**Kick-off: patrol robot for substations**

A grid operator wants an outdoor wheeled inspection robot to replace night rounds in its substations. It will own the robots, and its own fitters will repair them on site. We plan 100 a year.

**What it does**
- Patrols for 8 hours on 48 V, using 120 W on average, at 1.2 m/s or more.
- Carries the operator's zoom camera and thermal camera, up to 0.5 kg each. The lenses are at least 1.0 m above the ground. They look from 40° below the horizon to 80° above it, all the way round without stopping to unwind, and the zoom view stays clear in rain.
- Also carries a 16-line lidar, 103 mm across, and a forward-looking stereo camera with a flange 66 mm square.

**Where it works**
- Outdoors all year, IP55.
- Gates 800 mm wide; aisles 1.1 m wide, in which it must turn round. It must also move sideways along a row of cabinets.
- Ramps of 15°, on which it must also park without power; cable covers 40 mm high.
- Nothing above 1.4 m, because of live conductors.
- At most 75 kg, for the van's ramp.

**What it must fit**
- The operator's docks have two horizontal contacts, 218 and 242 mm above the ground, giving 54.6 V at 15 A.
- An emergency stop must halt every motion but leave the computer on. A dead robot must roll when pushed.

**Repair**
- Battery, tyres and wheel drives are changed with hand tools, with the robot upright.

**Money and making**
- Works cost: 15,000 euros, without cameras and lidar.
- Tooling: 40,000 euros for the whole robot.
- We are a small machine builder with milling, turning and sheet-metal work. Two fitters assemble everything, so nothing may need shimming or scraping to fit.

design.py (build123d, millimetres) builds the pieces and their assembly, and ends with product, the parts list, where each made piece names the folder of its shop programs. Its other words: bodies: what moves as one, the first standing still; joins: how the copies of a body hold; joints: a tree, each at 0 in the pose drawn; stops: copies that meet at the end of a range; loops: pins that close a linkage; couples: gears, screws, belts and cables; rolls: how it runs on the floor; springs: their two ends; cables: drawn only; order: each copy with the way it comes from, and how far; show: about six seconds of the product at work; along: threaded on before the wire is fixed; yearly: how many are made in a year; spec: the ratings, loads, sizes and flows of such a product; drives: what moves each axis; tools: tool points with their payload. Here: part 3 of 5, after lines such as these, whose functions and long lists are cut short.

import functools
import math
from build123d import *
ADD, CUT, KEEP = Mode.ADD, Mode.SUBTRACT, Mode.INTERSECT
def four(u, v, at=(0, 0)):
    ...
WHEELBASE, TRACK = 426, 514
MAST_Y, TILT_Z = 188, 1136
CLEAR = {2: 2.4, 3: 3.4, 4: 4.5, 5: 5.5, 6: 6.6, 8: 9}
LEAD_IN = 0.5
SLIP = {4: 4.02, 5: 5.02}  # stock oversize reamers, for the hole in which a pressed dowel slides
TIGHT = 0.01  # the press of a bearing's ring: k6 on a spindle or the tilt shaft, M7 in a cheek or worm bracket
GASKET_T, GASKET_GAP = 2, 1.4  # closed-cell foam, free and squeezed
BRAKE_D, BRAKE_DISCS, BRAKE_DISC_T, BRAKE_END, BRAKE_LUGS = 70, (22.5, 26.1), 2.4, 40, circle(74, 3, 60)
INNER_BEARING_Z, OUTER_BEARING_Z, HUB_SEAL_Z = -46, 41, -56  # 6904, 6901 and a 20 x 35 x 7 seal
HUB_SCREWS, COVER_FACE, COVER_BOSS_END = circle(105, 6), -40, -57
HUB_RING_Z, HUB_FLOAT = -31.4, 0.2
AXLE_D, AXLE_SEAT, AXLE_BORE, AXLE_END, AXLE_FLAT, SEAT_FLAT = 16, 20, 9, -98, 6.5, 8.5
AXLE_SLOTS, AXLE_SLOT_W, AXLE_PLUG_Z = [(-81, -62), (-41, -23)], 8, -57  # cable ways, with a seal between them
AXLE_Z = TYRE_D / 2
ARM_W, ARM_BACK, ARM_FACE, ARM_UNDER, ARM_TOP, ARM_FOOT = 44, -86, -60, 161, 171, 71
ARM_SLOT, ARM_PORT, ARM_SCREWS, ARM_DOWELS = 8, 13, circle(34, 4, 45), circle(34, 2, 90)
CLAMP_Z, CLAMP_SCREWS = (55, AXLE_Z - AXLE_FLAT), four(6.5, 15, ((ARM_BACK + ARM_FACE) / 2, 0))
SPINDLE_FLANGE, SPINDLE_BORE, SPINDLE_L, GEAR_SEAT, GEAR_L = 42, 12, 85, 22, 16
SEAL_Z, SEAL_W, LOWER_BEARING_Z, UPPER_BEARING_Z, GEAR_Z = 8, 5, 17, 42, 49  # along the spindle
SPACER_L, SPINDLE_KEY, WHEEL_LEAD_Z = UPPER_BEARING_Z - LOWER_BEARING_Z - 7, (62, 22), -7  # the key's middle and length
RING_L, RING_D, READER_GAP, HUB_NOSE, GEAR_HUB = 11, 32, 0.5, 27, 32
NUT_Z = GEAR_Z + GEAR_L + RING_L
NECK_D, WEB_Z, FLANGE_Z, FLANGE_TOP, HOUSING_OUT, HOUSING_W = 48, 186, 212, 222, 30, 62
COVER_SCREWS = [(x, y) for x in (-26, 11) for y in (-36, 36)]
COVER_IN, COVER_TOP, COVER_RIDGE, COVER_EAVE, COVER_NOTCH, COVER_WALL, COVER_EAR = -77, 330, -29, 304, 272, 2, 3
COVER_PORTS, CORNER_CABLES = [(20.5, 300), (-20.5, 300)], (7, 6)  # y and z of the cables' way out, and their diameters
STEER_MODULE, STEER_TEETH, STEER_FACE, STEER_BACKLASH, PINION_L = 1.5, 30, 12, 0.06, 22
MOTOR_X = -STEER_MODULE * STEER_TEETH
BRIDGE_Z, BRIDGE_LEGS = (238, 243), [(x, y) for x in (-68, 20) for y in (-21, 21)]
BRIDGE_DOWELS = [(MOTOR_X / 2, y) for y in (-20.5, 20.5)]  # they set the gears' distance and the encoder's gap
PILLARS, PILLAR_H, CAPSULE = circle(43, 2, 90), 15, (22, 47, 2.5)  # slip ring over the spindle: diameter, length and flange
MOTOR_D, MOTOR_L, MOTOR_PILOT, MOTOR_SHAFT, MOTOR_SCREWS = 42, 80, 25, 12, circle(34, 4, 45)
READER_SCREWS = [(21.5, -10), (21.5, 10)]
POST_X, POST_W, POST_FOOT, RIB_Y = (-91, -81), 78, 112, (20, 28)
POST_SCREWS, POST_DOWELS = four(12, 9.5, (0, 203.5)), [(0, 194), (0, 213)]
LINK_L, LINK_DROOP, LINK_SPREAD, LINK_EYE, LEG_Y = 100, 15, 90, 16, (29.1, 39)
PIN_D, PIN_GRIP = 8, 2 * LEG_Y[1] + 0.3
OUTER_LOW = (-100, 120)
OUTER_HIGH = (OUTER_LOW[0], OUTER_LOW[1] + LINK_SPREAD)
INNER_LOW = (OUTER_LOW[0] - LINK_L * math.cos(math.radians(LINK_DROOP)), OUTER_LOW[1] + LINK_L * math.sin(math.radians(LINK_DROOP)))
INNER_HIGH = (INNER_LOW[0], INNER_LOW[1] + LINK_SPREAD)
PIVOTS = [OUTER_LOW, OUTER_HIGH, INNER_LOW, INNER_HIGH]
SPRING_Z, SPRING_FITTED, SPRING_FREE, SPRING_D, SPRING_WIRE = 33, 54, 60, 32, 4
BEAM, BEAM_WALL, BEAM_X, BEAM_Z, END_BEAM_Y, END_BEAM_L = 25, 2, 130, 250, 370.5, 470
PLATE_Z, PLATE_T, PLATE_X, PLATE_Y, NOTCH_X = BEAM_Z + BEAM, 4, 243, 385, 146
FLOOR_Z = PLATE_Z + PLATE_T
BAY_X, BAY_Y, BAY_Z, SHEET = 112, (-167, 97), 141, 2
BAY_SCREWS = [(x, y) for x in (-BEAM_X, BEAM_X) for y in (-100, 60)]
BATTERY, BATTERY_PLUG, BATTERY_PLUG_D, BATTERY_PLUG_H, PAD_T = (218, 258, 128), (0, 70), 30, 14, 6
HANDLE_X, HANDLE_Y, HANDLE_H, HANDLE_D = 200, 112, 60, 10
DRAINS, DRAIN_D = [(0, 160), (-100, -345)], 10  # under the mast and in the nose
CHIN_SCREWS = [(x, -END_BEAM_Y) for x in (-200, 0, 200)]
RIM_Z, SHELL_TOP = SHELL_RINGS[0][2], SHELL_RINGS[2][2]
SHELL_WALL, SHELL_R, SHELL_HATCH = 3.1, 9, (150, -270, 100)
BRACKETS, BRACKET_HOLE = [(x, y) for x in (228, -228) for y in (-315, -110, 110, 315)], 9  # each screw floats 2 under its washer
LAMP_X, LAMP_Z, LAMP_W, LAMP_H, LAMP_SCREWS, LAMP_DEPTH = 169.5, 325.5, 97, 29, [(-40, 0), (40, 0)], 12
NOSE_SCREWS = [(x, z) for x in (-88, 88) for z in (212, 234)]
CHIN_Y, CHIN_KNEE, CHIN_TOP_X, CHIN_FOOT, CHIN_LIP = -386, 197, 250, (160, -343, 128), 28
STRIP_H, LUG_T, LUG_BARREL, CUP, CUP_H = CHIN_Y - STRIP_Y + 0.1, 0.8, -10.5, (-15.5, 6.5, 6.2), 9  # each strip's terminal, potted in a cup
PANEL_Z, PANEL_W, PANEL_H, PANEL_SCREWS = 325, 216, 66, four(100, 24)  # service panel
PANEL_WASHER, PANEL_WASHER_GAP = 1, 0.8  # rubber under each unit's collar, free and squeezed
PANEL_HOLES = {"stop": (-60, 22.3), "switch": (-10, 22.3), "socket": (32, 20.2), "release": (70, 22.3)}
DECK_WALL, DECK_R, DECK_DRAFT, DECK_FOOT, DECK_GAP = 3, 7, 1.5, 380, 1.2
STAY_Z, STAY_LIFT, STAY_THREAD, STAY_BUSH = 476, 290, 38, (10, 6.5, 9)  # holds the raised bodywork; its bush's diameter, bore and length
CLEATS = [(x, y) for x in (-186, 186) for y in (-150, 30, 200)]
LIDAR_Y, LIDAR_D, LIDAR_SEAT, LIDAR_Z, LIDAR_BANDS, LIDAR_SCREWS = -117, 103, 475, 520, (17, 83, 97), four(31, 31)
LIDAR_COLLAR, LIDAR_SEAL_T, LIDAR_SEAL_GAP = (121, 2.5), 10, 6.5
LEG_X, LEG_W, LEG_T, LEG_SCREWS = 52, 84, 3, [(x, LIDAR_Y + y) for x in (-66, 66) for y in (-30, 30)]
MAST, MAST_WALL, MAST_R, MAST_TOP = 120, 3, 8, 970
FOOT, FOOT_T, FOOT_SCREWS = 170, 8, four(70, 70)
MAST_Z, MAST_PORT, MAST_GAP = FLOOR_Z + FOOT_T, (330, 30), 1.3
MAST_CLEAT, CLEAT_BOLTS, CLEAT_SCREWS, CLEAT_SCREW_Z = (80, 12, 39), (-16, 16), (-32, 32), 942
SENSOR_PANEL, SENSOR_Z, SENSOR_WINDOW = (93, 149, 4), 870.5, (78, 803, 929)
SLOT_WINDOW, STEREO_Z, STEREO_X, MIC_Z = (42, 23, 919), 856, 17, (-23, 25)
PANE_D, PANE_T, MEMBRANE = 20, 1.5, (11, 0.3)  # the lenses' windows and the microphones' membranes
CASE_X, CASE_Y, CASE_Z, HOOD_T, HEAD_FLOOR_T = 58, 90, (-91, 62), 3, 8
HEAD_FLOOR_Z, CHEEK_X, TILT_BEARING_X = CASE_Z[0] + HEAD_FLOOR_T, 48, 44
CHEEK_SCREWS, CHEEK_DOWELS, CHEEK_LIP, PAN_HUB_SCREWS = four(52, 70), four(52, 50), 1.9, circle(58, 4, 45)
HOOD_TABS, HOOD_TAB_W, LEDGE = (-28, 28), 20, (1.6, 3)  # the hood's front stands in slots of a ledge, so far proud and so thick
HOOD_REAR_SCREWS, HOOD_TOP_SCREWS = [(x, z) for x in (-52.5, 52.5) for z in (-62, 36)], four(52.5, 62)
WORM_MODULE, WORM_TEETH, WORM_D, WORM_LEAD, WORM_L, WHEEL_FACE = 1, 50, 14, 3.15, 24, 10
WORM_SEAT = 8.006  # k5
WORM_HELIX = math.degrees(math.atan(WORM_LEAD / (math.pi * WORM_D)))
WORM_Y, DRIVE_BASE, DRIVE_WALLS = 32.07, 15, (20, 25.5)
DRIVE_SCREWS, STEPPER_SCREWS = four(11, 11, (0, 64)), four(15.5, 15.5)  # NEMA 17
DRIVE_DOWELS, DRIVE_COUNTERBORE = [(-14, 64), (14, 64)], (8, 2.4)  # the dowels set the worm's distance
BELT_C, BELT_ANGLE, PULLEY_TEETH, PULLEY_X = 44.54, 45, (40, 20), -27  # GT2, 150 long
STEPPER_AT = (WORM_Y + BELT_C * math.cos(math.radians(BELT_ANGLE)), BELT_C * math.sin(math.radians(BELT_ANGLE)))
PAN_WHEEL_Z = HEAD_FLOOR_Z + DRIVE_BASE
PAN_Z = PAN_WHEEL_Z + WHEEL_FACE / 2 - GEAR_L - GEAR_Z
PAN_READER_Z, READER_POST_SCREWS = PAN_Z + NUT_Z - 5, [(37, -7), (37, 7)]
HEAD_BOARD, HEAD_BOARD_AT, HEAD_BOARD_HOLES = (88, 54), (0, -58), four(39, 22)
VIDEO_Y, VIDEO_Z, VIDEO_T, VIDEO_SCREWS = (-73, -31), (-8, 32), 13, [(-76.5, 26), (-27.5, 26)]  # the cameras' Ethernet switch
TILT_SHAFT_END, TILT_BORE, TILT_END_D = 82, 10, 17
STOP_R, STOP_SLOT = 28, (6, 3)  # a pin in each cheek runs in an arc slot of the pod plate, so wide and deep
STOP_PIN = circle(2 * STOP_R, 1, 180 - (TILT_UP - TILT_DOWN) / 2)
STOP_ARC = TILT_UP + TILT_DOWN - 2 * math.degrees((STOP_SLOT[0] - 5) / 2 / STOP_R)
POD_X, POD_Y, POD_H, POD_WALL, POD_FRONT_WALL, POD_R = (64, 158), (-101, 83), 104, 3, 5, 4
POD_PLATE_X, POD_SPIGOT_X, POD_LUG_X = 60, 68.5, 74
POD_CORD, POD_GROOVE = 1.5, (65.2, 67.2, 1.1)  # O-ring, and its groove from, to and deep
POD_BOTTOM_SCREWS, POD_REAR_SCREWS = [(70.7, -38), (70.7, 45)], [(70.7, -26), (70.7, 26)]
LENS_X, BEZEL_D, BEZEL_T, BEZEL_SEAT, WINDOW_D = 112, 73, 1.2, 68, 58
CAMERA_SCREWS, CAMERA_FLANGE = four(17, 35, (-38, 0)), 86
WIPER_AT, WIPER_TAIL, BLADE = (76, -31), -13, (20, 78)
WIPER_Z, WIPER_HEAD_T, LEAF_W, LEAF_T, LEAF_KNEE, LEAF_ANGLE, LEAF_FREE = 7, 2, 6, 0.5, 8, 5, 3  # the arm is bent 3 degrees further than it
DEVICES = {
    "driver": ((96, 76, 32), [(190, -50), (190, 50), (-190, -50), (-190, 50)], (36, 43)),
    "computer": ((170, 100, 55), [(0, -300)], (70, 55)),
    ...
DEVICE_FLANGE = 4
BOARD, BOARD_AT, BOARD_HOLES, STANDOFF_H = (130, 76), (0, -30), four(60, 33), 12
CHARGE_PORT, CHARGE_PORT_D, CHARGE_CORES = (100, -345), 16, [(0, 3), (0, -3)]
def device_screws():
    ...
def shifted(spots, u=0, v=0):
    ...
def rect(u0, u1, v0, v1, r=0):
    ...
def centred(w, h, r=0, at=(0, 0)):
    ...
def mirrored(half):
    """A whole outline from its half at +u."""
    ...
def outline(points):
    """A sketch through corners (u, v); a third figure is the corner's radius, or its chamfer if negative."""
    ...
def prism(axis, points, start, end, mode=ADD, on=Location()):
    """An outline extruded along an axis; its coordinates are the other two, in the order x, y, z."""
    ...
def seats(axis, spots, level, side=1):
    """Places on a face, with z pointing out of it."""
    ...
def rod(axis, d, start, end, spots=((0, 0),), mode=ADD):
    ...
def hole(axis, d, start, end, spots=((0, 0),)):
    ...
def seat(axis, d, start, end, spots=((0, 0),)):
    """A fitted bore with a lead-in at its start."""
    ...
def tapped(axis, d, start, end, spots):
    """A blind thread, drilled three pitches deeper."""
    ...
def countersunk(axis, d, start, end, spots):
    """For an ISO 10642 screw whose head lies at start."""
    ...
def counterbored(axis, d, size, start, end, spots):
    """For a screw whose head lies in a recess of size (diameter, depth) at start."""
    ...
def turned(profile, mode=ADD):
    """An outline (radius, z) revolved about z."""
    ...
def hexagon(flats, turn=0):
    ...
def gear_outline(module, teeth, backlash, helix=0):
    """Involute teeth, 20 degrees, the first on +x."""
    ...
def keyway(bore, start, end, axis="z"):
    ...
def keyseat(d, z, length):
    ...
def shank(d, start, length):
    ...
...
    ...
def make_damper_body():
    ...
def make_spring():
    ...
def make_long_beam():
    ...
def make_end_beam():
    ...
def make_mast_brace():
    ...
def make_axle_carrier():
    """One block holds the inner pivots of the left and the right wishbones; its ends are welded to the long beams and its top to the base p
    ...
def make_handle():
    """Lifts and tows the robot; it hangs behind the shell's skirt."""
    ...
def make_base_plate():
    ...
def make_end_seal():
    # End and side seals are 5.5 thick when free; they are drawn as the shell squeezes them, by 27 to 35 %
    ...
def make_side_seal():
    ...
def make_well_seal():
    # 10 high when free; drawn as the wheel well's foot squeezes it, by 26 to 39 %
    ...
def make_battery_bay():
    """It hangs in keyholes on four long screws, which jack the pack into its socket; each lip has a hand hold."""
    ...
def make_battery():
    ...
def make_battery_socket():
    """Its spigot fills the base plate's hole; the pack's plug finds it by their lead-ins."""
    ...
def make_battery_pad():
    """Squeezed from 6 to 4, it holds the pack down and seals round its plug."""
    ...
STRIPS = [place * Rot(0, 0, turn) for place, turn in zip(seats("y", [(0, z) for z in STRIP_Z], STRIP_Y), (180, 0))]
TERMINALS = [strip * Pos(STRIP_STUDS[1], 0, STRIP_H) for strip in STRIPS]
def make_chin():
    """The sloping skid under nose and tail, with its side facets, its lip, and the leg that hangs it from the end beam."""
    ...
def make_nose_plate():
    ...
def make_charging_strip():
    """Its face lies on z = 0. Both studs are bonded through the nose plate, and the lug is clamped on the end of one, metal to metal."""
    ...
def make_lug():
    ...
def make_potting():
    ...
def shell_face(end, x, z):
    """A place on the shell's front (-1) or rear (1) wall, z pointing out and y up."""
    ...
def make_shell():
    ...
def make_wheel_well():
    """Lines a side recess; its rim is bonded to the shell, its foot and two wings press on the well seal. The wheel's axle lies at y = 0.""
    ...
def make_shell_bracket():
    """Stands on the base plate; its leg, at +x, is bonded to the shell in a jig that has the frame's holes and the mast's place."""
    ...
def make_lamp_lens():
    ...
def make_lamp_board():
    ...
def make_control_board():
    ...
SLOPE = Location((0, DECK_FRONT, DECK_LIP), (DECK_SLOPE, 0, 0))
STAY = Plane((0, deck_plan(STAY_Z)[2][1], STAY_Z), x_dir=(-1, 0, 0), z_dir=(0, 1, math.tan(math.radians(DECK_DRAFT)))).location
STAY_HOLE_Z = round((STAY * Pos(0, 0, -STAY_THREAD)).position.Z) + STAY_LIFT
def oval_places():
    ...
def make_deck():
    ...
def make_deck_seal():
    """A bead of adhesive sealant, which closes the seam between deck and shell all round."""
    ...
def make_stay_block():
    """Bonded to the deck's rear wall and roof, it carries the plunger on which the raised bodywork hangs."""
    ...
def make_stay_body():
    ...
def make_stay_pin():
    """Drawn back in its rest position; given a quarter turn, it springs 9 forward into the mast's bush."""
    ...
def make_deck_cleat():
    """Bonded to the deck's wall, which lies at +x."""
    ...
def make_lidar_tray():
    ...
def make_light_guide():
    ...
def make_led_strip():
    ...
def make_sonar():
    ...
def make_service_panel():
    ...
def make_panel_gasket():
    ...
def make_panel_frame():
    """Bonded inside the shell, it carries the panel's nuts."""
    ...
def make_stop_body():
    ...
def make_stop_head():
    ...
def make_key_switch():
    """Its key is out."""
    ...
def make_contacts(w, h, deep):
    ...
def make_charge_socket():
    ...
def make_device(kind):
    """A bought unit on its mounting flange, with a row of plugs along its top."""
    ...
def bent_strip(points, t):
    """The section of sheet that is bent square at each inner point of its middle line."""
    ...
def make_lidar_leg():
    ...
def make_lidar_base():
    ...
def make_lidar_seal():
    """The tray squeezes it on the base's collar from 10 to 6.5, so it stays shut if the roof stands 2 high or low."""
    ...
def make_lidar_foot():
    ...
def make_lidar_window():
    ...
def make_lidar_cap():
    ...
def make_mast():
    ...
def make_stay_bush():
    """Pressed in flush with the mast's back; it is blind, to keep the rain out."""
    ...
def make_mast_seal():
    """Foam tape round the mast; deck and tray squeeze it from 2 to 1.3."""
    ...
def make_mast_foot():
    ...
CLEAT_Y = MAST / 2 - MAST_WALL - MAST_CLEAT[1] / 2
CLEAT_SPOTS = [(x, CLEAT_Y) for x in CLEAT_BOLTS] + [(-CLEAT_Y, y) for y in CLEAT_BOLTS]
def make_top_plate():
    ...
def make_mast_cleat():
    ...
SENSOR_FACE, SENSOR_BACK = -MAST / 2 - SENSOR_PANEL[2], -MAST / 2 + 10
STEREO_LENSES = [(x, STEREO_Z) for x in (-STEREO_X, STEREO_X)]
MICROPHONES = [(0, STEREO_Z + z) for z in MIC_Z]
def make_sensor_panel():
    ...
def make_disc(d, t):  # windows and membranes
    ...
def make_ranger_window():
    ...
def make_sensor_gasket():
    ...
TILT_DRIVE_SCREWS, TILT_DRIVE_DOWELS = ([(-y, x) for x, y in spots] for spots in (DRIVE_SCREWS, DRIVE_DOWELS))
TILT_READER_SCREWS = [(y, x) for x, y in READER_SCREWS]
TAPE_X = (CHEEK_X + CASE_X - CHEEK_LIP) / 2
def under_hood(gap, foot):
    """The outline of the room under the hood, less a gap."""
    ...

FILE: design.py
def cheek(side):
    """A side of the head's case with its tilt bearing and seal; the left one carries the drive, the right one the encoder. The hood's tape lies in a rebate behind its lip."""
    y, top = CASE_Y - HOOD_T - GASKET_GAP, CASE_Z[1] - HOOD_T - GASKET_GAP
    inner, outer, boss, lip = side * CHEEK_X, side * CASE_X, side * TILT_BEARING_X, side * (CASE_X - CHEEK_LIP)
    own = lambda spots: [s for s in spots if s[0] * side > 0]
    with BuildPart() as plate:
        prism("x", under_hood(0, CASE_Z[0]), lip, outer)
        prism("x", under_hood(GASKET_GAP, HEAD_FLOOR_Z), inner, lip)
        prism("x", [(-72, -69, 7), (72, -69, 7), (72, 45, 7), (34, 45, 7), (34, -34, 7), (-72, -34, 7)], inner, outer - side * 3, CUT)
        if side > 0:
            rod("x", 42, boss, inner)
            counterbored("x", 4, DRIVE_COUNTERBORE, outer, inner, TILT_DRIVE_SCREWS)
            seat("x", 5, outer, inner, TILT_DRIVE_DOWELS)
        else:
            prism("x", [(-21, -21, 21), (21, -21, 21), (21, 27, 5), (-21, 27, 5)], boss, inner)
            tapped("x", 3, boss, boss + side * 7, TILT_READER_SCREWS)
            tapped("x", 3, inner, inner + side * 6, VIDEO_SCREWS)
        seat("x", 32 - TIGHT, boss, boss + side * 7)
        hole("x", 28, boss, outer)
        seat("x", 30, outer, outer - side * 5)
        seat("x", 5, outer, inner, STOP_PIN)
        tapped("z", 4, HEAD_FLOOR_Z, HEAD_FLOOR_Z + 10, own(CHEEK_SCREWS))
        seat("z", SLIP[4], HEAD_FLOOR_Z, HEAD_FLOOR_Z + 15, own(CHEEK_DOWELS))
        tapped("z", 3, top, top - 7, own(HOOD_TOP_SCREWS))
        tapped("y", 3, y, y - 7, own(HOOD_REAR_SCREWS))
    return plate.part


def make_left_cheek():
    return cheek(1)


def make_right_cheek():
    return cheek(-1)


def make_head_hood():
    """Screwed down at top and rear; two tabs in the floor's ledge hold its front against the tape."""
    y, top, foot = CASE_Y - HOOD_T / 2, CASE_Z[1] - HOOD_T / 2, CASE_Z[0] + LEDGE[1]
    with BuildPart() as hood:
        prism("x", bent_strip([(-y, foot), (-y, top), (y, top), (y, CASE_Z[0])], HOOD_T), -CASE_X, CASE_X)
        for x in HOOD_TABS:
            left, right = x - HOOD_TAB_W / 2, x + HOOD_TAB_W / 2
            prism("y", [(left, foot), (left, CASE_Z[0], -1), (right, CASE_Z[0], -1), (right, foot)], -CASE_Y, HOOD_T - CASE_Y)
        countersunk("z", 3, CASE_Z[1], CASE_Z[1] - HOOD_T, HOOD_TOP_SCREWS)
        countersunk("y", 3, CASE_Y, CASE_Y - HOOD_T, HOOD_REAR_SCREWS)
    return hood.part


def make_cheek_tape():
    """Runs round a cheek's rebate, whose middle is x = 0; the hood squeezes it from 2 to 1.4."""
    w, x = CASE_X - CHEEK_LIP - CHEEK_X - 0.1, HOOD_TOP_SCREWS[-1][0] - TAPE_X
    with BuildPart() as tape:
        prism("x", under_hood(GASKET_GAP - GASKET_T, HEAD_FLOOR_Z), -w / 2, w / 2)
        prism("x", under_hood(GASKET_GAP, HEAD_FLOOR_Z), -w / 2, w / 2, CUT)
        hole("z", 3 + 2 * x, 0, CASE_Z[1], [(0, y) for u, y in HOOD_TOP_SCREWS if u > 0])
        hole("y", 3 + 2 * x, 0, CASE_Y, [(0, z) for u, z in HOOD_REAR_SCREWS if u > 0])
    return tape.part


def make_floor_tape():
    y = CASE_Y - HOOD_T - GASKET_GAP
    with BuildPart() as tape:
        prism("z", rect(2 - CASE_X, CASE_X - 2, y, y + GASKET_T), CASE_Z[0] + LEDGE[1], HEAD_FLOOR_Z)
    return tape.part


def make_video_switch():
    """Its ports look down."""
    with BuildPart() as switch:
        prism("x", rect(VIDEO_Y[0] - 7, VIDEO_Y[1] + 7, *VIDEO_Z, 2), -CHEEK_X, 3 - CHEEK_X)
        prism("x", rect(*VIDEO_Y, *VIDEO_Z, 1), 3 - CHEEK_X, VIDEO_T - CHEEK_X)
        hole("x", CLEAR[3], -CHEEK_X, 3 - CHEEK_X, VIDEO_SCREWS)
    return switch.part


def make_worm_bracket():
    """The worm wheel turns about z, with its middle at the origin; the worm lies along x."""
    (y, z), base, (inner, outer) = STEPPER_AT, -DRIVE_BASE, DRIVE_WALLS
    with BuildPart() as bracket:
        prism("z", rect(-outer, outer, WORM_Y - 14, y + 21), base, base + 8)
        prism("z", rect(-inner, inner, 0, WORM_Y + 7, 6.5), base, base + 8, CUT)
        prism("x", [(WORM_Y - 14, base), (y + 21, base), (y + 21, base + 8), (WORM_Y + 14, base + 8, 7), (WORM_Y + 14, 14, 14), (WORM_Y - 14, 14, 14)], inner, outer)
        prism("x", [(WORM_Y - 14, base), (y + 21, base), (y + 21, z + 21, 5), (y - 21, z + 21, 5), (WORM_Y - 14, 8, 14)], -outer, -inner)
        for side in (1, -1):
            seat("x", 22 - TIGHT, side * outer, 0, [(WORM_Y, 0)])
        hole("x", 22.6, -outer, -inner, [STEPPER_AT])  # 0.3 of play each way tightens the belt
        hole("x", 3.8, -outer, -inner, shifted(STEPPER_SCREWS, y, z))
        hole("z", 4, base, base + 8, DRIVE_SCREWS)
        seat("z", SLIP[5], base, base + 8, DRIVE_DOWELS)
    return bracket.part


WORM_ROOT, WORM_TIP = WORM_D / 2 - 1.25 * WORM_MODULE, WORM_D / 2 + WORM_MODULE
WORM_BACKLASH = 0.02
WORM_GAP = WORM_LEAD / 2 + WORM_BACKLASH


@functools.cache
def make_worm():
    """One right-hand start. A nut on the +z end and a screw in the other clamp the bearings, which take its thrust."""
    inner, slope, end, land = DRIVE_WALLS[0], math.tan(math.radians(20)), PULLEY_X - 15.7, WORM_SEAT / 2
    half = lambda r: WORM_GAP / 2 + (r - WORM_D / 2) * slope
    section = Face(Wire.make_polygon([(r, 0, side * half(r)) for r, side in ((WORM_ROOT, -1), (WORM_TIP + 0.3, -1), (WORM_TIP + 0.3, 1), (WORM_ROOT, 1))]))
    turn = Solid.sweep(section, Wire([Edge.make_helix(WORM_LEAD, WORM_LEAD, WORM_D / 2)]), is_frenet=True)
    with BuildPart() as worm:
        turned([(0, end), (4, end, -LEAD_IN), (4, PULLEY_X - 1), (land, PULLEY_X), (land, -inner), (5.5, -inner), (5.5, -WORM_L / 2), (WORM_TIP, -WORM_L / 2, -1), (WORM_TIP, WORM_L / 2, -1), (5.5, WORM_L / 2), (5.5, inner), (land, inner),
                (land, inner + 5.5), (3.1, inner + 5.5), (3.1, inner + 7.5), (4, inner + 7.5), (4, inner + 13, -0.8), (0, inner + 13)])
        for k in range(-5, 5):
            add(Pos(0, 0, k * WORM_LEAD) * turn, mode=CUT)
        prism("z", rect(3.5, 5, -4, 4), PULLEY_X - 16, PULLEY_X - 0.5, CUT, Rot(0, 0, -BELT_ANGLE))
        tapped("z", 4, end, end + 8, [(0, 0)])
    return worm.part


@functools.cache
def make_worm_wheel():
    low = GEAR_L - WHEEL_FACE
    twist = math.degrees(WHEEL_FACE * math.tan(math.radians(WORM_HELIX)) / (WORM_MODULE * WORM_TEETH / 2))
    teeth = (Pos(0, 0, low) * Rot(0, 0, -twist / 2) * gear_outline(WORM_MODULE, WORM_TEETH, WORM_BACKLASH, WORM_HELIX)).face()
    with BuildPart() as wheel:
        add(Solid.extrude_linear_with_rotation(teeth, (0, 0, low), (0, 0, WHEEL_FACE), twist))
        gear_hub(low)
    return wheel.part


def make_stepper():  # NEMA 17, 42 x 40
    with BuildPart() as motor:
        prism("z", centred(42.3, 42.3, -4.5), -40, 0)
        rod("z", 22, 0, 2)
        hole("z", 5.1, -10, 2)
        hole("z", 3, -4.5, 0, STEPPER_SCREWS)
    return motor.part


def make_stepper_shaft():
    with BuildPart() as shaft:
        rod("z", 5, -9.9, 24)
        prism("z", rect(-3, 3, -3, -2), 8, 24, CUT)
    return shaft.part


def belt_point(s, h):
    """The point s along the belt's pitch line, clockwise from the top of the large pulley, and h outside it."""
    r1, r2 = (n / math.pi for n in PULLEY_TEETH)
    a = math.asin((r1 - r2) / BELT_C)
    run, wrap = BELT_C * math.cos(a), r2 * (math.pi - 2 * a)
    if s < run:
        return (r1 + h) * math.sin(a) + s * math.cos(a), (r1 + h) * math.cos(a) - s * math.sin(a)
    if s < run + wrap:
        t = math.pi / 2 - a - (s - run) / r2
        return BELT_C + (r2 + h) * math.cos(t), (r2 + h) * math.sin(t)
    if s < 2 * run + wrap:
        return BELT_C + (r2 + h) * math.sin(a) - (s - run - wrap) * math.cos(a), -(r2 + h) * math.cos(a) - (s - run - wrap) * math.sin(a)
    t = a - math.pi / 2 - (s - 2 * run - wrap) / r1
    return (r1 + h) * math.cos(t), (r1 + h) * math.sin(t)


def make_belt():
    r1, r2 = (n / math.pi + 0.38 for n in PULLEY_TEETH)
    a = math.asin((r1 - r2) / BELT_C)
    big, small = (r1 * math.sin(a), r1 * math.cos(a)), (BELT_C + r2 * math.sin(a), r2 * math.cos(a))
    with BuildSketch() as loop:
        with BuildLine():
            Line(big, small)
            ThreePointArc(small, (BELT_C + r2, 0), (small[0], -small[1]))
            Line((small[0], -small[1]), (big[0], -big[1]))
            ThreePointArc((big[0], -big[1]), (-r1, 0), big)
        make_face()
        Polygon(*[belt_point(2 * k + 1 + u, h) for k in range(75) for u, h in ((-0.6, -0.25), (-0.35, -0.92), (0.35, -0.92), (0.6, -0.25))][::-1], align=None, mode=CUT)
    with BuildPart() as belt:
        prism("z", loop.sketch, 8.5, 14.5)
    return belt.part


def make_pulley(teeth, bore, hub, screw, side):
    """GT2; one set screw lies on -y, over the shaft's flat, the other on a side of x."""
    r = teeth / math.pi - 0.254
    x, y = belt_point(121 if teeth > 20 else 49, 0)
    first = math.atan2(y, x - (0 if teeth > 20 else BELT_C))
    grooves = [((r - deep) * math.cos(first + (2 * k + u) * math.pi / teeth), (r - deep) * math.sin(first + (2 * k + u) * math.pi / teeth)) for k in range(teeth) for u, deep in ((-0.68, 0), (-0.5, 0.75), (0.5, 0.75), (0.68, 0))]
    with BuildPart() as pulley:
        turned([(0, 0), (hub / 2, 0, -0.5), (hub / 2, 7), (0, 7)])
        rod("z", 2 * r + 3, 7, 8)
        prism("z", grooves, 8, 15)
        rod("z", 2 * r + 3, 15, 16)
        hole("z", bore, 0, 16)
        hole("y", screw, -hub, 0, [(0, 3.5)])
        hole("x", screw, side * hub, 0, [(0, 3.5)])
    return pulley.part

def make_set_screw(d, length):  # ISO 4026
    with BuildPart() as screw:
        turned([(0, 0), *shank(d, 0, length)])
        prism("z", hexagon(d / 2), -2, 0, CUT)
    return screw.part


def make_reader_post():
    with BuildPart() as post:
        prism("y", [(31, HEAD_FLOOR_Z), (43, HEAD_FLOOR_Z), (43, PAN_READER_Z), (17.5, PAN_READER_Z), (17.5, PAN_READER_Z - 4.5), (31, PAN_READER_Z - 4.5)], -14, 14)
        hole("z", CLEAR[4], HEAD_FLOOR_Z, PAN_READER_Z, READER_POST_SCREWS)
        hole("z", 3, PAN_READER_Z - 4.5, PAN_READER_Z, READER_SCREWS)
    return post.part


def make_slip_ring_body():
    with BuildPart() as body:
        turned([(0, -22), (SPINDLE_BORE / 2 - 0.03, -22, -0.5), (SPINDLE_BORE / 2 - 0.03, 0), (9.5, 0), (9.5, 2), (3.55, 2), (3.55, -4), (4.55, -4), (4.55, -10), (0, -10)])
    return body.part


def make_slip_ring_rotor():
    with BuildPart() as rotor:
        turned([(0, -9.95), (4.5, -9.95), (4.5, -4.05), (3.5, -4.05), (3.5, 4), (0, 4)])
    return rotor.part


TILT_KEYS = [(GEAR_SEAT, GEAR_L / 2 - TILT_BEARING_X, 14)] + [(TILT_END_D, side * (POD_PLATE_X + 6.5), 12) for side in (-1, 1)]  # shaft, middle and length


def make_tilt_shaft():
    """z runs from the left pod to the right one; both ends are threaded M17 x 1."""
    def end(side, collar):
        half = [(13, collar), (GEAR_SEAT / 2 - 0.01, collar), (GEAR_SEAT / 2 - 0.01, TILT_BEARING_X - 0.5, -0.4), (10 + TIGHT / 2, TILT_BEARING_X - 0.5), (10 + TIGHT / 2, POD_PLATE_X, -LEAD_IN), (TILT_END_D / 2 - 0.01, POD_PLATE_X),
                (TILT_END_D / 2 - 0.01, POD_LUG_X - 1), (7.7, POD_LUG_X - 1), (7.7, POD_LUG_X + 1), (TILT_END_D / 2, POD_LUG_X + 1), (TILT_END_D / 2, TILT_SHAFT_END, -0.7), (TILT_BORE / 2, TILT_SHAFT_END, -LEAD_IN)]
        return [(p[0], side * p[1], *p[2:]) for p in half]
    with BuildPart() as shaft:
        turned(end(1, TILT_BEARING_X - RING_L) + end(-1, TILT_BEARING_X - GEAR_L)[::-1])
        for key in TILT_KEYS:
            keyseat(*key)
        prism("x", centred(8, 40, 4), 0, 15, CUT)  # the camera cables' way in
    return shaft.part


def pod_outline(wall, r):
    return rect(POD_Y[0] + (wall and wall + POD_FRONT_WALL - POD_WALL), POD_Y[1] - wall, wall - POD_H / 2, POD_H / 2 - wall, r)


def spigot_outline(less=0):
    return pod_outline(POD_WALL + 0.1 + less, 11 - less)


def make_pod_plate():
    face, edge, rear = POD_SPIGOT_X, POD_H / 2 - POD_WALL - 0.1, POD_Y[1] - POD_WALL - 0.1
    pockets = [(-91, 44, 6.5), (-64, 44, 6.5), (-64, 27, 2), (-35, 27, 6.5)], [(18, 44, 6.5), (35, 44, 6.5), (35, 34, 2), (65, 34, 6.5)]
    with BuildSketch() as slot:
        SlotArc(Edge.make_circle(STOP_R, start_angle=180 - STOP_ARC / 2, end_angle=180 + STOP_ARC / 2), STOP_SLOT[0])
    with BuildPart() as plate:
        prism("x", pod_outline(0, POD_R), POD_PLATE_X, POD_X[0])
        prism("x", spigot_outline(), POD_X[0], POD_GROOVE[0])
        prism("x", spigot_outline(POD_GROOVE[2]), *POD_GROOVE[:2])
        prism("x", spigot_outline(), POD_GROOVE[1], face)
        for half in pockets:
            prism("x", half + [(y, -z, r) for y, z, r in half[::-1]], POD_PLATE_X + 3, face, CUT)
        prism("x", slot.sketch, POD_PLATE_X, POD_PLATE_X + STOP_SLOT[1], CUT)
        rod("x", 30, face, POD_LUG_X)
        for side in (1, -1):
            z0, z1 = sorted((side * 30, side * edge))
            prism("x", rect(CAMERA_SCREWS[0][0] - 6, CAMERA_SCREWS[-1][0] + 6, z0, z1, 3), face, POD_LUG_X)
            prism("x", centred(14, 12, 3, (POD_BOTTOM_SCREWS[1][1], side * (edge - 6))), face, POD_LUG_X)
            prism("x", centred(12, 14, 3, (rear - 6, side * POD_REAR_SCREWS[1][1])), face, POD_LUG_X)
            tapped("z", 3, side * edge, side * (edge - 7), POD_BOTTOM_SCREWS)
        tapped("y", 3, rear, rear - 7, POD_REAR_SCREWS)
        tapped("x", 3, POD_LUG_X, POD_LUG_X - 7, CAMERA_SCREWS)
        seat("x", TILT_END_D, POD_PLATE_X, POD_LUG_X)
        keyway(TILT_END_D, POD_PLATE_X, POD_LUG_X, "x")
    return plate.part


def make_pod_ring():
    """An O-ring, stretched round the pod plate's spigot."""
    path = (Plane.YZ.offset(sum(POD_GROOVE[:2]) / 2).location * outline(spigot_outline(POD_GROOVE[2] - POD_CORD / 2))).wire()
    with BuildPart() as ring:
        with BuildSketch(Plane(path @ 0, z_dir=path % 0)):
            Circle(POD_CORD / 2)
        sweep(path=path)
    return ring.part


def pod(side):
    """A tub that goes over its camera from the side; the left one carries the wiper."""
    mirror_x = lambda spots: [(side * x, v) for x, v in spots]
    with BuildPart() as tub:
        prism("x", pod_outline(0, POD_R), side * POD_X[0], side * POD_X[1])
        fillet(tub.edges().group_by(Axis.X)[-1 if side > 0 else 0], POD_R - 1)
        prism("x", pod_outline(POD_WALL, 11), side * POD_X[0], side * (POD_X[1] - POD_WALL), CUT)
        chamfer(tub.faces().sort_by(Axis.X)[0 if side > 0 else -1].inner_wires()[0].edges(), LEAD_IN)
        hole("y", BEZEL_D + 0.2, POD_Y[0], POD_Y[0] + BEZEL_T, [(side * LENS_X, 0)])  # bezel and window lie flush, for the wiper
        seat("y", BEZEL_SEAT, POD_Y[0] + BEZEL_T, POD_Y[0] + POD_FRONT_WALL, [(side * LENS_X, 0)])
        countersunk("z", 3, -POD_H / 2, POD_WALL - POD_H / 2, mirror_x(POD_BOTTOM_SCREWS))
        countersunk("y", 3, POD_Y[1], POD_Y[1] - POD_WALL, mirror_x(POD_REAR_SCREWS))
        if side > 0:
            hole("y", 8.2, POD_Y[0], POD_Y[0] + POD_FRONT_WALL, [WIPER_AT])
    return tub.part


def make_left_pod():
    return pod(1)


def make_right_pod():
    return pod(-1)


def make_bezel():
    """z points out of the pod's face."""
    with BuildPart() as bezel:
        turned([(WINDOW_D / 2 - 3, -7), (BEZEL_SEAT / 2 - 0.04, -7, -LEAD_IN), (BEZEL_SEAT / 2 - 0.04, -BEZEL_T), (BEZEL_D / 2, -BEZEL_T), (BEZEL_D / 2, 0, -0.3), (WINDOW_D / 2 + 0.5, 0, -0.3), (WINDOW_D / 2 + 0.5, -3), (WINDOW_D / 2 - 3, -3)])
    return bezel.part


def make_window():
    with BuildPart() as window:
        rod("z", WINDOW_D, -3, 0)
    return window.part


CAMERA_FRONT = POD_Y[0] + 8


def make_camera(w, h, back):
    with BuildPart() as camera:
        prism("x", rect(CAMERA_SCREWS[0][0] - 6, CAMERA_SCREWS[-1][0] + 6, -40, 40, 3), CAMERA_FLANGE, CAMERA_FLANGE + 2)
        prism("y", rect(CAMERA_FLANGE + 2, LENS_X + w / 2, -h / 2, h / 2, 2), CAMERA_FRONT + 14, back)
        rod("y", 46, CAMERA_FRONT, CAMERA_FRONT + 14, [(LENS_X, 0)])
        hole("y", 34, CAMERA_FRONT, CAMERA_FRONT + 6, [(LENS_X, 0)])
        hole("x", CLEAR[3], CAMERA_FLANGE, CAMERA_FLANGE + 2, CAMERA_SCREWS)
    return camera.part


def make_camera_lens():
    with BuildPart() as lens:
        turned([(0, -6), (17, -6), (17, -4.5), (8.6, -1, 36), (0, -1)])
    return lens.part


LEAF_Z, BLADE_PIVOT = WIPER_Z + WIPER_HEAD_T, (sum(BLADE) / 2, 3.2)
WIPER_SCREWS = [(0, 0), (0, WIPER_TAIL)]


def make_wiper_motor():
    """z points out of the pod's face; the bush is threaded M8 x 0.75."""
    with BuildPart() as motor:
        turned([(0, -30), (6, -30, -0.5), (6, -POD_FRONT_WALL), (4, -POD_FRONT_WALL), (4, 3.5), (2.55, 3.5), (2.55, -8), (0, -8)])
    return motor.part


def wiper_flats(gap):
    with BuildSketch() as flats:
        Circle(2 + gap)
        Rectangle(3 + 2 * gap, 6, mode=KEEP)
    return flats.sketch


def make_wiper_shaft():
    with BuildPart() as shaft:
        rod("z", 5, -7.9, WIPER_Z)
        prism("z", wiper_flats(0), WIPER_Z, LEAF_Z - 0.2)
        hole("z", 2, WIPER_Z - 4, LEAF_Z)
    return shaft.part


def make_wiper_head():
    with BuildPart() as head:
        prism("z", mirrored([(4.5, WIPER_TAIL - 4.5, 4.4), (4.5, WIPER_TAIL + 2.5, 3), (3, WIPER_TAIL + 5.5, 1.5), (6.5, -3.5, 4), (6.5, 6.5, 6.4)]), 0, WIPER_HEAD_T)
        prism("z", wiper_flats(0.05), 0, WIPER_HEAD_T, CUT)
        hole("z", 2, 0, WIPER_HEAD_T, WIPER_SCREWS[1:])
    return head.part


def make_wiper_arm():
    """A leaf spring; it bears on the middle of the blade."""
    tail, tip, slope = WIPER_TAIL - LEAF_W / 2, BLADE_PIVOT[0] + 3, math.tan(math.radians(LEAF_ANGLE))
    knee, low = LEAF_KNEE + LEAF_T * math.tan(math.radians(LEAF_ANGLE / 2)), LEAF_Z - (tip - LEAF_KNEE) * slope
    end = (tip + LEAF_T * math.sin(math.radians(LEAF_ANGLE)), low + LEAF_T * math.cos(math.radians(LEAF_ANGLE)))
    with BuildPart() as arm:
        prism("x", [(tail, LEAF_Z), (LEAF_KNEE, LEAF_Z, 4 * LEAF_T), (tip, low), end, (knee, LEAF_Z + LEAF_T, 5 * LEAF_T), (tail, LEAF_Z + LEAF_T)], -LEAF_W / 2, LEAF_W / 2)
        prism("z", mirrored([(LEAF_W / 2, tail, LEAF_W / 2 - 0.1), (LEAF_W / 2, tip + 1)]), 0, LEAF_Z + 1, KEEP)
        hole("z", 2.2, LEAF_Z, LEAF_Z + LEAF_T, WIPER_SCREWS)
    return arm.part


def make_blade_clip():
    """Crimped on the arm's end; the blade rocks on its pin."""
    y, z = BLADE_PIVOT
    with BuildPart() as clip:
        prism("x", rect(y - 3, y + 3.6, z - 1.2, z + 3.6, 0.6), -LEAF_W / 2 - 0.6, LEAF_W / 2 + 0.6)
        prism("x", rect(y - 4, y + 4, 0, z + 1.5), -1.3, 1.3, CUT)
        rod("x", 1.2, -1.3, 1.3, [BLADE_PIVOT])
        add(make_wiper_arm(), mode=CUT)
    return clip.part


def make_blade_spine():
    with BuildPart() as spine:
        prism("x", rect(*BLADE, BLADE_PIVOT[1] - 1.2, BLADE_PIVOT[1] + 1.2, 0.5), -1.2, 1.2)
        hole("x", 1.26, -1.2, 1.2, [BLADE_PIVOT])
    return spine.part


def make_wiper_blade():
    """Its lip stands 0.3 lower than the window's face."""
    back = BLADE_PIVOT[1] - 1.2
    with BuildPart() as blade:
        prism("y", mirrored([(1.2, back), (1.2, back - 0.6), (0.6, back - 0.9), (0.3, -0.3)]), BLADE[0] + 0.5, BLADE[1] - 0.5)
    return blade.part


# ================================================================ Places
CORNER_NAMES = ["front left", "rear left", "front right", "rear right"]
CORNERS = [Location((side * TRACK / 2, end * WHEELBASE / 2, 0), (0, 0, 90 - 90 * side)) for side in (1, -1) for end in (-1, 1)]
WHEEL = Location((0, 0, AXLE_Z), (0, 90, 0))
WHEELS = [c * WHEEL for c in CORNERS]
MAST_AT = Pos(0, MAST_Y, 0)
HEAD = Pos(0, MAST_Y, TILT_Z)
SPINDLES = [c * Pos(0, 0, ARM_TOP) for c in CORNERS] + [HEAD * Location((0, 0, PAN_Z), (0, 0, -90))]
STEER_MOTORS = [c * Pos(MOTOR_X, 0, BRIDGE_Z[1]) for c in CORNERS]
PINIONS = [c * Location((MOTOR_X, 0, PINION_Z), (0, 0, 180 / STEER_TEETH)) for c in CORNERS]
CAPSULES = [c * Pos(0, 0, CAPSULE_Z) for c in CORNERS]
LINKS = [c * Location(((a[0] + b[0]) / 2, 0, (a[1] + b[1]) / 2), (0, LINK_DROOP, 0)) for c in CORNERS for a, b in ((OUTER_LOW, INNER_LOW), (OUTER_HIGH, INNER_HIGH))]
DAMPER_WAY = (INNER_HIGH[0] - OUTER_LOW[0], 0, INNER_HIGH[1] - OUTER_LOW[1])
DAMPERS = [c * Location((OUTER_LOW[0], 0, OUTER_LOW[1]), (0, math.degrees(math.atan2(DAMPER_WAY[0], DAMPER_WAY[2])), 0)) for c in CORNERS]
DRIVES = [HEAD * Pos(0, 0, PAN_WHEEL_Z), HEAD * Plane((CHEEK_X - DRIVE_BASE, 0, 0), x_dir=(0, 0, -1), z_dir=(-1, 0, 0)).location]
WORMS = [d * Plane((0, WORM_Y, 0), x_dir=(0, -1, 0), z_dir=(1, 0, 0)).location for d in DRIVES]
BELTS = [d * Plane((PULLEY_X, WORM_Y, 0), x_dir=(0, STEPPER_AT[0] - WORM_Y, STEPPER_AT[1]), z_dir=(-1, 0, 0)).location for d in DRIVES]
STEPPERS = [d * Plane((-DRIVE_WALLS[0], *STEPPER_AT), x_dir=(0, 1, 0), z_dir=(-1, 0, 0)).location for d in DRIVES]
TILT_SHAFT = HEAD * Plane((0, 0, 0), x_dir=(0, 1, 0), z_dir=(-1, 0, 0)).location
PODS = [HEAD, HEAD * Rot(0, 180, 0)]
LENSES = [p * seats("y", [(LENS_X, 0)], POD_Y[0], -1)[0] for p in PODS]
WIPER = HEAD * seats("y", [WIPER_AT], POD_Y[0], -1)[0]
READERS = [c * Pos(0, 0, BRIDGE_Z[1]) for c in CORNERS] + [HEAD * Pos(0, 0, PAN_READER_Z), HEAD * Plane((-TILT_BEARING_X, 0, 0), x_dir=(0, 0, 1), z_dir=(1, 0, 0)).location]
ENDS = [Rot(0, 0, 0), Rot(0, 0, 180)]
WELLS = [Location((0, c.position.Y, 0), c.orientation) for c in CORNERS]
LAMPS = [shell_face(-1, side * LAMP_X, LAMP_Z) for side in (1, -1)]
PANEL = shell_face(1, 0, PANEL_Z) * Pos(0, 0, GASKET_GAP)
PANEL_FRAME = PANEL * Pos(0, 0, -GASKET_GAP - SHELL_WALL - SHEET)
PANEL_UNITS = {name: PANEL * Pos(x, 0, SHEET + PANEL_WASHER_GAP) for name, (x, d) in PANEL_HOLES.items()}
CLEAT_PLACES = [Location((x, y, SHELL_TOP), (0, 0, 0 if x > 0 else 180)) for x, y in CLEATS]
MAST_CLEATS = [MAST_AT * Rot(0, 0, turn) * Pos(0, CLEAT_Y, MAST_TOP) for turn in (0, 90)]
PLUNGER = STAY * Pos(0, 0, PANEL_WASHER_GAP)
LIDAR = Pos(0, LIDAR_Y, LIDAR_Z)
FLIP = Rot(180, 0, 0)
STANDOFFS = seats("z", shifted(BOARD_HOLES, *BOARD_AT), FLOOR_Z) + [HEAD * s for s in seats("z", shifted(HEAD_BOARD_HOLES, *HEAD_BOARD_AT), HEAD_FLOOR_Z)] + [p * s for p in PODS for s in seats("x", CAMERA_SCREWS, POD_LUG_X)]


def each(frames, places):
    return [frame * place for frame in frames for place in places]


def up(*levels):
    return [Pos(0, 0, z) for z in levels]


def put(places, part):
    return [place * part for place in places]


def on_panel(z, *units):
    return [PANEL * Pos(PANEL_HOLES[unit][0], 0, z) for unit in units]


def devices(kind):
    return put(seats("z", DEVICES[kind][1], FLOOR_Z), make_device(kind))


if __name__ == "__main__":
    assembly = Compound(children=[
        *put([Pos(x, 0, BEAM_Z + BEAM / 2) for x in (BEAM_X, -BEAM_X)], make_long_beam()),  # Long beam
        *put([Location((0, y, BEAM_Z + BEAM / 2), (0, 0, 90)) for y in (-END_BEAM_Y, END_BEAM_Y)], make_end_beam()),  # End beam
        *put([Pos(0, MAST_Y + y, PLATE_Z) for x, y in FOOT_SCREWS[:2]], make_mast_brace()),  # Mast brace
        *put([Pos(0, end * WHEELBASE / 2, 0) for end in (-1, 1)], make_axle_carrier()),  # Axle carrier
        Pos(0, 0, PLATE_Z) * make_base_plate(),  # Base plate-1
        Pos(*CHARGE_PORT, FLOOR_Z) * FLIP * make_grommet(5, CHARGE_PORT_D, PLATE_T, CHARGE_CORES),  # Plate grommet-1
        *put(seats("z", DRAINS, FLOOR_Z), make_drain()),  # Drain valve
        *put([Pos(x, 0, PLATE_Z) for x in (HANDLE_X, -HANDLE_X)], make_handle()),  # Handle
        *put(seats("z", four(HANDLE_X, HANDLE_Y), FLOOR_Z), make_cap_screw(6, 12)),  # Handle screw
        *put(each(ENDS, up(PLATE_Z)), make_end_seal()),  # End seal
        *put(each(ENDS, up(PLATE_Z)), make_side_seal()),  # Side seal
        *put(each(WELLS, up(FLOOR_Z)), make_well_seal()),  # Well seal
        Pos(0, 0, BAY_Z) * make_battery_bay(),  # Battery bay-1
        Pos(0, 0, BAY_Z + SHEET) * make_battery(),  # Battery-1
        Pos(0, 0, BAY_Z + SHEET + BATTERY[2]) * make_battery_pad(),  # Battery pad-1
        Pos(*BATTERY_PLUG, FLOOR_Z) * make_battery_socket(),  # Battery socket-1
        *put(seats("z", BAY_SCREWS, FLOOR_Z), make_clinch_nut(6)),  # Bay nut
        *put(seats("z", BAY_SCREWS, BEAM_Z - SHEET, -1), make_cap_screw(6, 50)),  # Bay screw
        *put(ENDS, make_chin()),  # Chin
        *put(each(ENDS, seats("z", CHIN_SCREWS, BEAM_Z - SHEET, -1)), make_clinch_nut(5)),  # Chin nut
        *put(each(ENDS, seats("z", CHIN_SCREWS, FLOOR_Z)), make_cap_screw(5, 35)),  # Chin screw
        Location() * make_nose_plate(),  # Nose plate-1
        *put(seats("y", NOSE_SCREWS, CHIN_Y), make_ring(4, 5, 6, -6)),  # Nose insert
        *put(seats("y", NOSE_SCREWS, CHIN_Y + SHEET), make_button_screw(4, 6)),  # Nose screw
        *put(STRIPS, make_charging_strip()),  # Charging strip
        *put(TERMINALS, make_lug()),  # Strip lug
        *put(each(TERMINALS, up(LUG_T)), make_ring(4.3, 9, 1)),  # Strip washer
        *put(each(TERMINALS, up(LUG_T + 1)), make_cap_screw(4, 8)),  # Strip screw
        *put(TERMINALS, make_potting()),  # Terminal potting

        *put(WHEELS, make_tyre()),  # Tyre
        *put(WHEELS, make_hub()),  # Hub
        *put(WHEELS, make_hub_cover()),  # Hub cover
        *put(WHEELS, make_axle()),  # Axle
        *put(each(WHEELS, up(AXLE_PLUG_Z)), make_ring(CORNER_CABLES[0], AXLE_BORE + 0.5, 10)),  # Axle cable seal
        *put(WHEELS, make_stator()),  # Hub stator
        *put(WHEELS, make_windings()),  # Hub windings
        *put(WHEELS, make_magnet_ring()),  # Magnet ring
        *put(WHEELS, make_brake_body()),  # Brake body
        *put(each(WHEELS, up(*BRAKE_DISCS)), make_brake_disc()),  # Brake disc
        *put(each(WHEELS, up(INNER_BEARING_Z)), make_inner_ring(20, 37, 9)),  # Hub bearing inner ring
        *put(each(WHEELS, up(INNER_BEARING_Z)), make_outer_ring(20, 37, 9)),  # Hub bearing outer ring
        *put(each(WHEELS, up(OUTER_BEARING_Z)), make_inner_ring(12, 24, 6)),  # Cap bearing inner ring
        *put(each(WHEELS, up(OUTER_BEARING_Z)), make_outer_ring(12, 24, 6)),  # Cap bearing outer ring
        *put(each(WHEELS, up(HUB_SEAL_Z)), make_lip_seal(20, 35, 7)),  # Hub seal
        *put(each(WHEELS, up(HUB_RING_Z)), make_o_ring(95, 1.5)),  # Hub O-ring
        *put(each(WHEELS, seats("z", HUB_SCREWS, COVER_FACE, -1)), make_button_screw(3, 12)),  # Hub screw
        *put(each(WHEELS, [Pos(0, 0, ARM_BACK) * FLIP]), make_axle_nut()),  # Axle nut
        *put(CORNERS, make_wheel_arm()),  # Wheel arm
        *put(CORNERS, make_axle_clamp()),  # Axle clamp
        *put(each(CORNERS, seats("z", CLAMP_SCREWS, CLAMP_Z[0] + 6, -1)), make_cap_screw(5, 20)),  # Clamp screw

        *put(SPINDLES, make_spindle()),  # Spindle
        *put(each(SPINDLES, seats("z", ARM_DOWELS, -9.3)), make_dowel(5, 16)),  # Spindle dowel
        *put(SPINDLES[:4], make_wheel_socket()),  # Wheel socket
        *put(SPINDLES[:4], make_wheel_plug()),  # Wheel plug
        *put(each(SPINDLES, seats("z", ARM_SCREWS, ARM_UNDER - ARM_TOP, -1)), make_button_screw(4, 16)),  # Spindle screw
        *put(each(SPINDLES, up(SEAL_Z)), make_lip_seal(28, 40, SEAL_W)),  # Spindle seal
        *put(each(SPINDLES, up(LOWER_BEARING_Z)), make_snap_ring()),  # Snap ring
        *put(each(SPINDLES, up(LOWER_BEARING_Z, UPPER_BEARING_Z)), make_inner_ring(25, 37, 7)),  # Spindle bearing inner ring
        *put(each(SPINDLES, up(LOWER_BEARING_Z, UPPER_BEARING_Z)), make_outer_ring(25, 37, 7)),  # Spindle bearing outer ring
        *put(each(SPINDLES, up(LOWER_BEARING_Z + 7)), make_bearing_spacer()),  # Bearing spacer
        *put(each(SPINDLES, up(LOWER_BEARING_Z + 7)), make_inner_spacer()),  # Inner spacer
        *put(each(SPINDLES, [Pos(GEAR_SEAT / 2, 0, SPINDLE_KEY[0])]), make_key(GEAR_SEAT, SPINDLE_KEY[1])),  # Key
        *put(each(SPINDLES, up(GEAR_Z + GEAR_L)) + each([TILT_SHAFT], up(TILT_BEARING_X - RING_L)), make_encoder_ring()),  # Encoder ring
        *put(each(SPINDLES, up(NUT_Z)), make_locknut(20, 32, 6)),  # Spindle nut
        *put(READERS, make_encoder_reader()),  # Encoder reader
        *put(each(READERS, seats("z", READER_SCREWS, 5)), make_cap_screw(3, 10)),  # Reader screw
        *put(each(SPINDLES[:4], up(GEAR_Z)), make_steering_gear()),  # Steering gear
        *put(CORNERS, make_steering_housing()),  # Steering housing
        *put(CORNERS, make_motor_bridge()),  # Motor bridge
        *put(each(CORNERS, seats("z", BRIDGE_LEGS, BRIDGE_Z[1])), make_cap_screw(4, 30)),  # Bridge screw
        *put(each(CORNERS, seats("z", BRIDGE_DOWELS, FLANGE_TOP - 8)), make_dowel(5, 16)),  # Bridge dowel
        *put(each(CORNERS, seats("z", PILLARS, BRIDGE_Z[1])), make_standoff(PILLAR_H)),  # Pillar
        *put(CAPSULES, make_capsule()),  # Steering slip ring
        *put(CAPSULES, make_capsule_rotor()),  # Steering slip ring rotor
        *put(each(CAPSULES, seats("z", PILLARS, CAPSULE[2])), make_cap_screw(3, 8)),  # Pillar screw
        *put(STEER_MOTORS, make_steering_motor()),  # Steering motor
        *put(each(STEER_MOTORS, [Rot(0, 0, 180 / STEER_TEETH)]), make_steering_shaft()),  # Steering shaft
        *put(each(STEER_MOTORS, seats("z", MOTOR_SCREWS, BRIDGE_Z[0] - BRIDGE_Z[1], -1)), make_sunk_screw(3, 10)),  # Motor screw
        *put(PINIONS, make_steering_pinion()),  # Steering pinion
        *put(each(PINIONS, up(-1.5)), make_ring(4.3, 16, 1.5)),  # Pinion washer
        *put(each(PINIONS, seats("z", [(0, 0)], -1.5, -1)), make_button_screw(4, 10)),  # Pinion screw
        *put(CORNERS, make_steering_cover()),  # Steering cover
        *put(each(CORNERS, seats("z", COVER_SCREWS, FLANGE_TOP + COVER_EAR)), make_cap_screw(4, 12)),  # Cover screw
        *put(each(CORNERS, GROMMETS[:1]), make_grommet(CORNER_CABLES[0])),  # Grommet
        *put(each(CORNERS, GROMMETS[1:]), make_grommet(CORNER_CABLES[1])),  # Small grommet

        *put(CORNERS, make_post()),  # Post
        *put(each(CORNERS, seats("x", POST_SCREWS, POST_X[0] + 4, -1)), make_cap_screw(6, 16)),  # Post screw
        *put(each(CORNERS, seats("x", POST_DOWELS, POST_X[1] - 7)), make_dowel(5, 16)),  # Post dowel
        *put(LINKS, make_link()),  # Link
        *put(each(LINKS, [s for side in (1, -1) for s in seats("y", [(-LINK_L / 2, 0), (LINK_L / 2, 0)], side * LEG_Y[0], -side)]), make_bush()),  # Link bush
        *put(each(CORNERS, seats("y", PIVOTS, -LEG_Y[1], -1)), make_pivot_pin()),  # Pivot pin
        *put(each(CORNERS, seats("y", PIVOTS, PIN_GRIP - LEG_Y[1])), make_e_clip()),  # Pin clip
        *put(DAMPERS, make_damper_body()),  # Damper body
        *put(DAMPERS, make_damper_rod()),  # Damper rod
        *put(each(DAMPERS, up(SPRING_Z)), make_spring()),  # Damper spring

        *devices("driver"),  # Motor driver
        *devices("computer"),  # Computer
        *devices("converter"),  # Converter
        *devices("inertial"),  # Inertial unit
        *devices("contactor"),  # Contactor
        *devices("safety"),  # Safety relay
        *devices("switch"),  # Network switch
        *devices("radio"),  # Radio
        *devices("diode"),  # Charging diode
        *devices("fuses"),  # Fuse block
        *devices("reserve"),  # Reserve battery
        *put(seats("z", device_screws(), FLOOR_Z + DEVICE_FLANGE) + seats("z", LEG_SCREWS, FLOOR_Z + LEG_T), make_cap_screw(4, 8)),  # Plate screw
        *put(STANDOFFS, make_standoff()),  # Standoff
        Pos(*BOARD_AT, FLOOR_Z + STANDOFF_H) * make_control_board(),  # Control board-1
        *put(each(STANDOFFS[:8], up(STANDOFF_H + 1.6)) + each(STANDOFFS[8:], up(STANDOFF_H + 2)), make_cap_screw(3, 6)),  # Standoff screw
        *put(each([Pos(0, LIDAR_Y, FLOOR_Z)], ENDS), make_lidar_leg()),  # Lidar leg
        Pos(0, LIDAR_Y, LIDAR_SEAT) * make_lidar_base(),  # Lidar base-1
        Pos(0, LIDAR_Y, LIDAR_SEAT + LIDAR_COLLAR[1]) * make_lidar_seal(),  # Lidar seal-1
        LIDAR * make_lidar_foot(),  # Lidar foot-1
        LIDAR * make_lidar_window(),  # Lidar window-1
        LIDAR * make_lidar_cap(),  # Lidar cap-1
        *put(seats("z", shifted(LIDAR_SCREWS, 0, LIDAR_Y), LIDAR_SEAT - LEG_T, -1), make_cap_screw(4, 55)),  # Lidar screw

        Location() * make_shell(),  # Shell-1
        *put(WELLS, make_wheel_well()),  # Wheel well

        *put([Location((x, y, FLOOR_Z), (0, 0, 0 if x > 0 else 180)) for x, y in BRACKETS], make_shell_bracket()),  # Shell bracket
        *put(seats("z", BRACKETS, FLOOR_Z + SHEET), make_clinch_nut(5)),  # Shell nut
        *put(seats("z", BRACKETS, PLATE_Z, -1), make_ring(5.3, 15, 2)),  # Shell washer
        *put(seats("z", BRACKETS, PLATE_Z - 2, -1), make_cap_screw(5, 12)),  # Shell screw
        *put(LAMPS, make_lamp_lens()),  # Lamp lens
        *put(each(LAMPS, up(-LAMP_DEPTH - 1.6)), make_lamp_board()),  # Lamp board
        *put(each(LAMPS, seats("z", LAMP_SCREWS, -LAMP_DEPTH - 1.6, -1)), make_tapping_screw()),  # Lamp screw
        PANEL * make_service_panel(),  # Service panel-1
        *put(each([PANEL], seats("z", PANEL_SCREWS, SHEET)), make_button_screw(4, 12)),  # Panel screw
        PANEL * Pos(0, 0, -GASKET_T) * make_panel_gasket(),  # Panel gasket-1
        PANEL_FRAME * make_panel_frame(),  # Panel frame-1
        *put(each([PANEL_FRAME], seats("z", PANEL_SCREWS, 0, -1)), make_clinch_nut(4)),  # Panel screw nut
        PANEL_UNITS["stop"] * make_stop_body(),  # Stop button-1
        PANEL_UNITS["stop"] * make_stop_head(),  # Stop button head-1
        PANEL_UNITS["switch"] * make_key_switch(),  # Main switch-1
        PANEL_UNITS["stop"] * make_contacts(20, 38, 47),  # Stop button contacts-1
        PANEL_UNITS["switch"] * make_contacts(30, 40, 45),  # Main switch contacts-1
        PANEL_UNITS["socket"] * make_charge_socket(),  # Charge socket-1
        PANEL_UNITS["release"] * make_key_switch(),  # Release switch-1
        PANEL_UNITS["release"] * make_contacts(30, 40, 45),  # Release switch contacts-1
        *put(on_panel(-6, "stop", "switch", "release"), make_ring(22, 29, 6)),  # Button nut
        *put(on_panel(-3, "socket"), make_nut(20, 24, 3)),  # Socket nut
        *put(on_panel(SHEET, "stop", "switch", "release"), make_ring(22, 29.5, PANEL_WASHER)),  # Button gasket
        *put(on_panel(SHEET, "socket"), make_ring(20, 25, PANEL_WASHER)),  # Socket gasket
        Location() * make_deck(),  # Deck-1
        Location() * make_deck_seal(),  # Deck seal-1
        Location() * make_stay_block(),  # Stay block-1
        PLUNGER * make_stay_body(),  # Stay plunger-1
        PLUNGER * make_stay_pin(),  # Stay plunger pin-1
        STAY * make_ring(12, 17, PANEL_WASHER),  # Stay gasket-1
        STAY * Pos(0, 0, 1 - STAY_THREAD) * make_nut(12, 18, 6),  # Stay nut-1
        *put(CLEAT_PLACES, make_deck_cleat()),  # Deck cleat
        *put(each(CLEAT_PLACES, [FLIP]), make_ring(4, 5, 6, -6)),  # Deck insert
        *put(seats("z", CLEATS, SHELL_TOP - SHELL_WALL, -1), make_button_screw(4, 8)),  # Deck screw
        Location() * make_lidar_tray(),  # Lidar tray-1
        SLOPE * Pos(0, 0, -DECK_WALL) * make_light_guide(),  # Light guide-1
        SLOPE * Pos(0, 0, -DECK_WALL) * make_led_strip(),  # LED strip-1
        *put(oval_places(), make_sonar()),  # Sonar

        MAST_AT * make_mast(),  # Mast-1
        MAST_AT * seats("y", [(0, STAY_HOLE_Z)], MAST / 2)[0] * make_stay_bush(),  # Stay bush-1
        MAST_AT * make_mast_seal(),  # Mast seal-1
        MAST_AT * Pos(0, 0, FLOOR_Z) * make_mast_foot(),  # Mast foot-1
        *put(each([MAST_AT], seats("z", FOOT_SCREWS, MAST_Z)), make_cap_screw(8, 25)),  # Foot screw
        MAST_AT * Pos(0, 0, MAST_TOP) * make_top_plate(),  # Top plate-1
        *put(MAST_CLEATS, make_mast_cleat()),  # Mast cleat
        *put(each([MAST_AT], seats("z", CLEAT_SPOTS, MAST_TOP - MAST_CLEAT[2], -1)), make_cap_screw(5, 50)),  # Cleat bolt
        *put(each(MAST_CLEATS, seats("y", [(x, CLEAT_SCREW_Z - MAST_TOP) for x in CLEAT_SCREWS], MAST / 2 - CLEAT_Y)), make_button_screw(5, 12)),  # Cleat screw
        MAST_AT * make_sensor_panel(),  # Sensor panel-1
        *put(each([MAST_AT], seats("y", STEREO_LENSES, SENSOR_FACE + 0.5)), make_disc(PANE_D, PANE_T)),  # Stereo window
        *put(each([MAST_AT], seats("y", MICROPHONES, SENSOR_FACE + 3, -1)), make_disc(*MEMBRANE)),  # Microphone membrane
        MAST_AT * seats("y", [(0, SLOT_WINDOW[2])], SENSOR_FACE)[0] * make_ranger_window(),  # Ranger window-1
        MAST_AT * seats("y", [(0, SENSOR_Z)], -MAST / 2, -1)[0] * make_sensor_gasket(),  # Sensor gasket-1
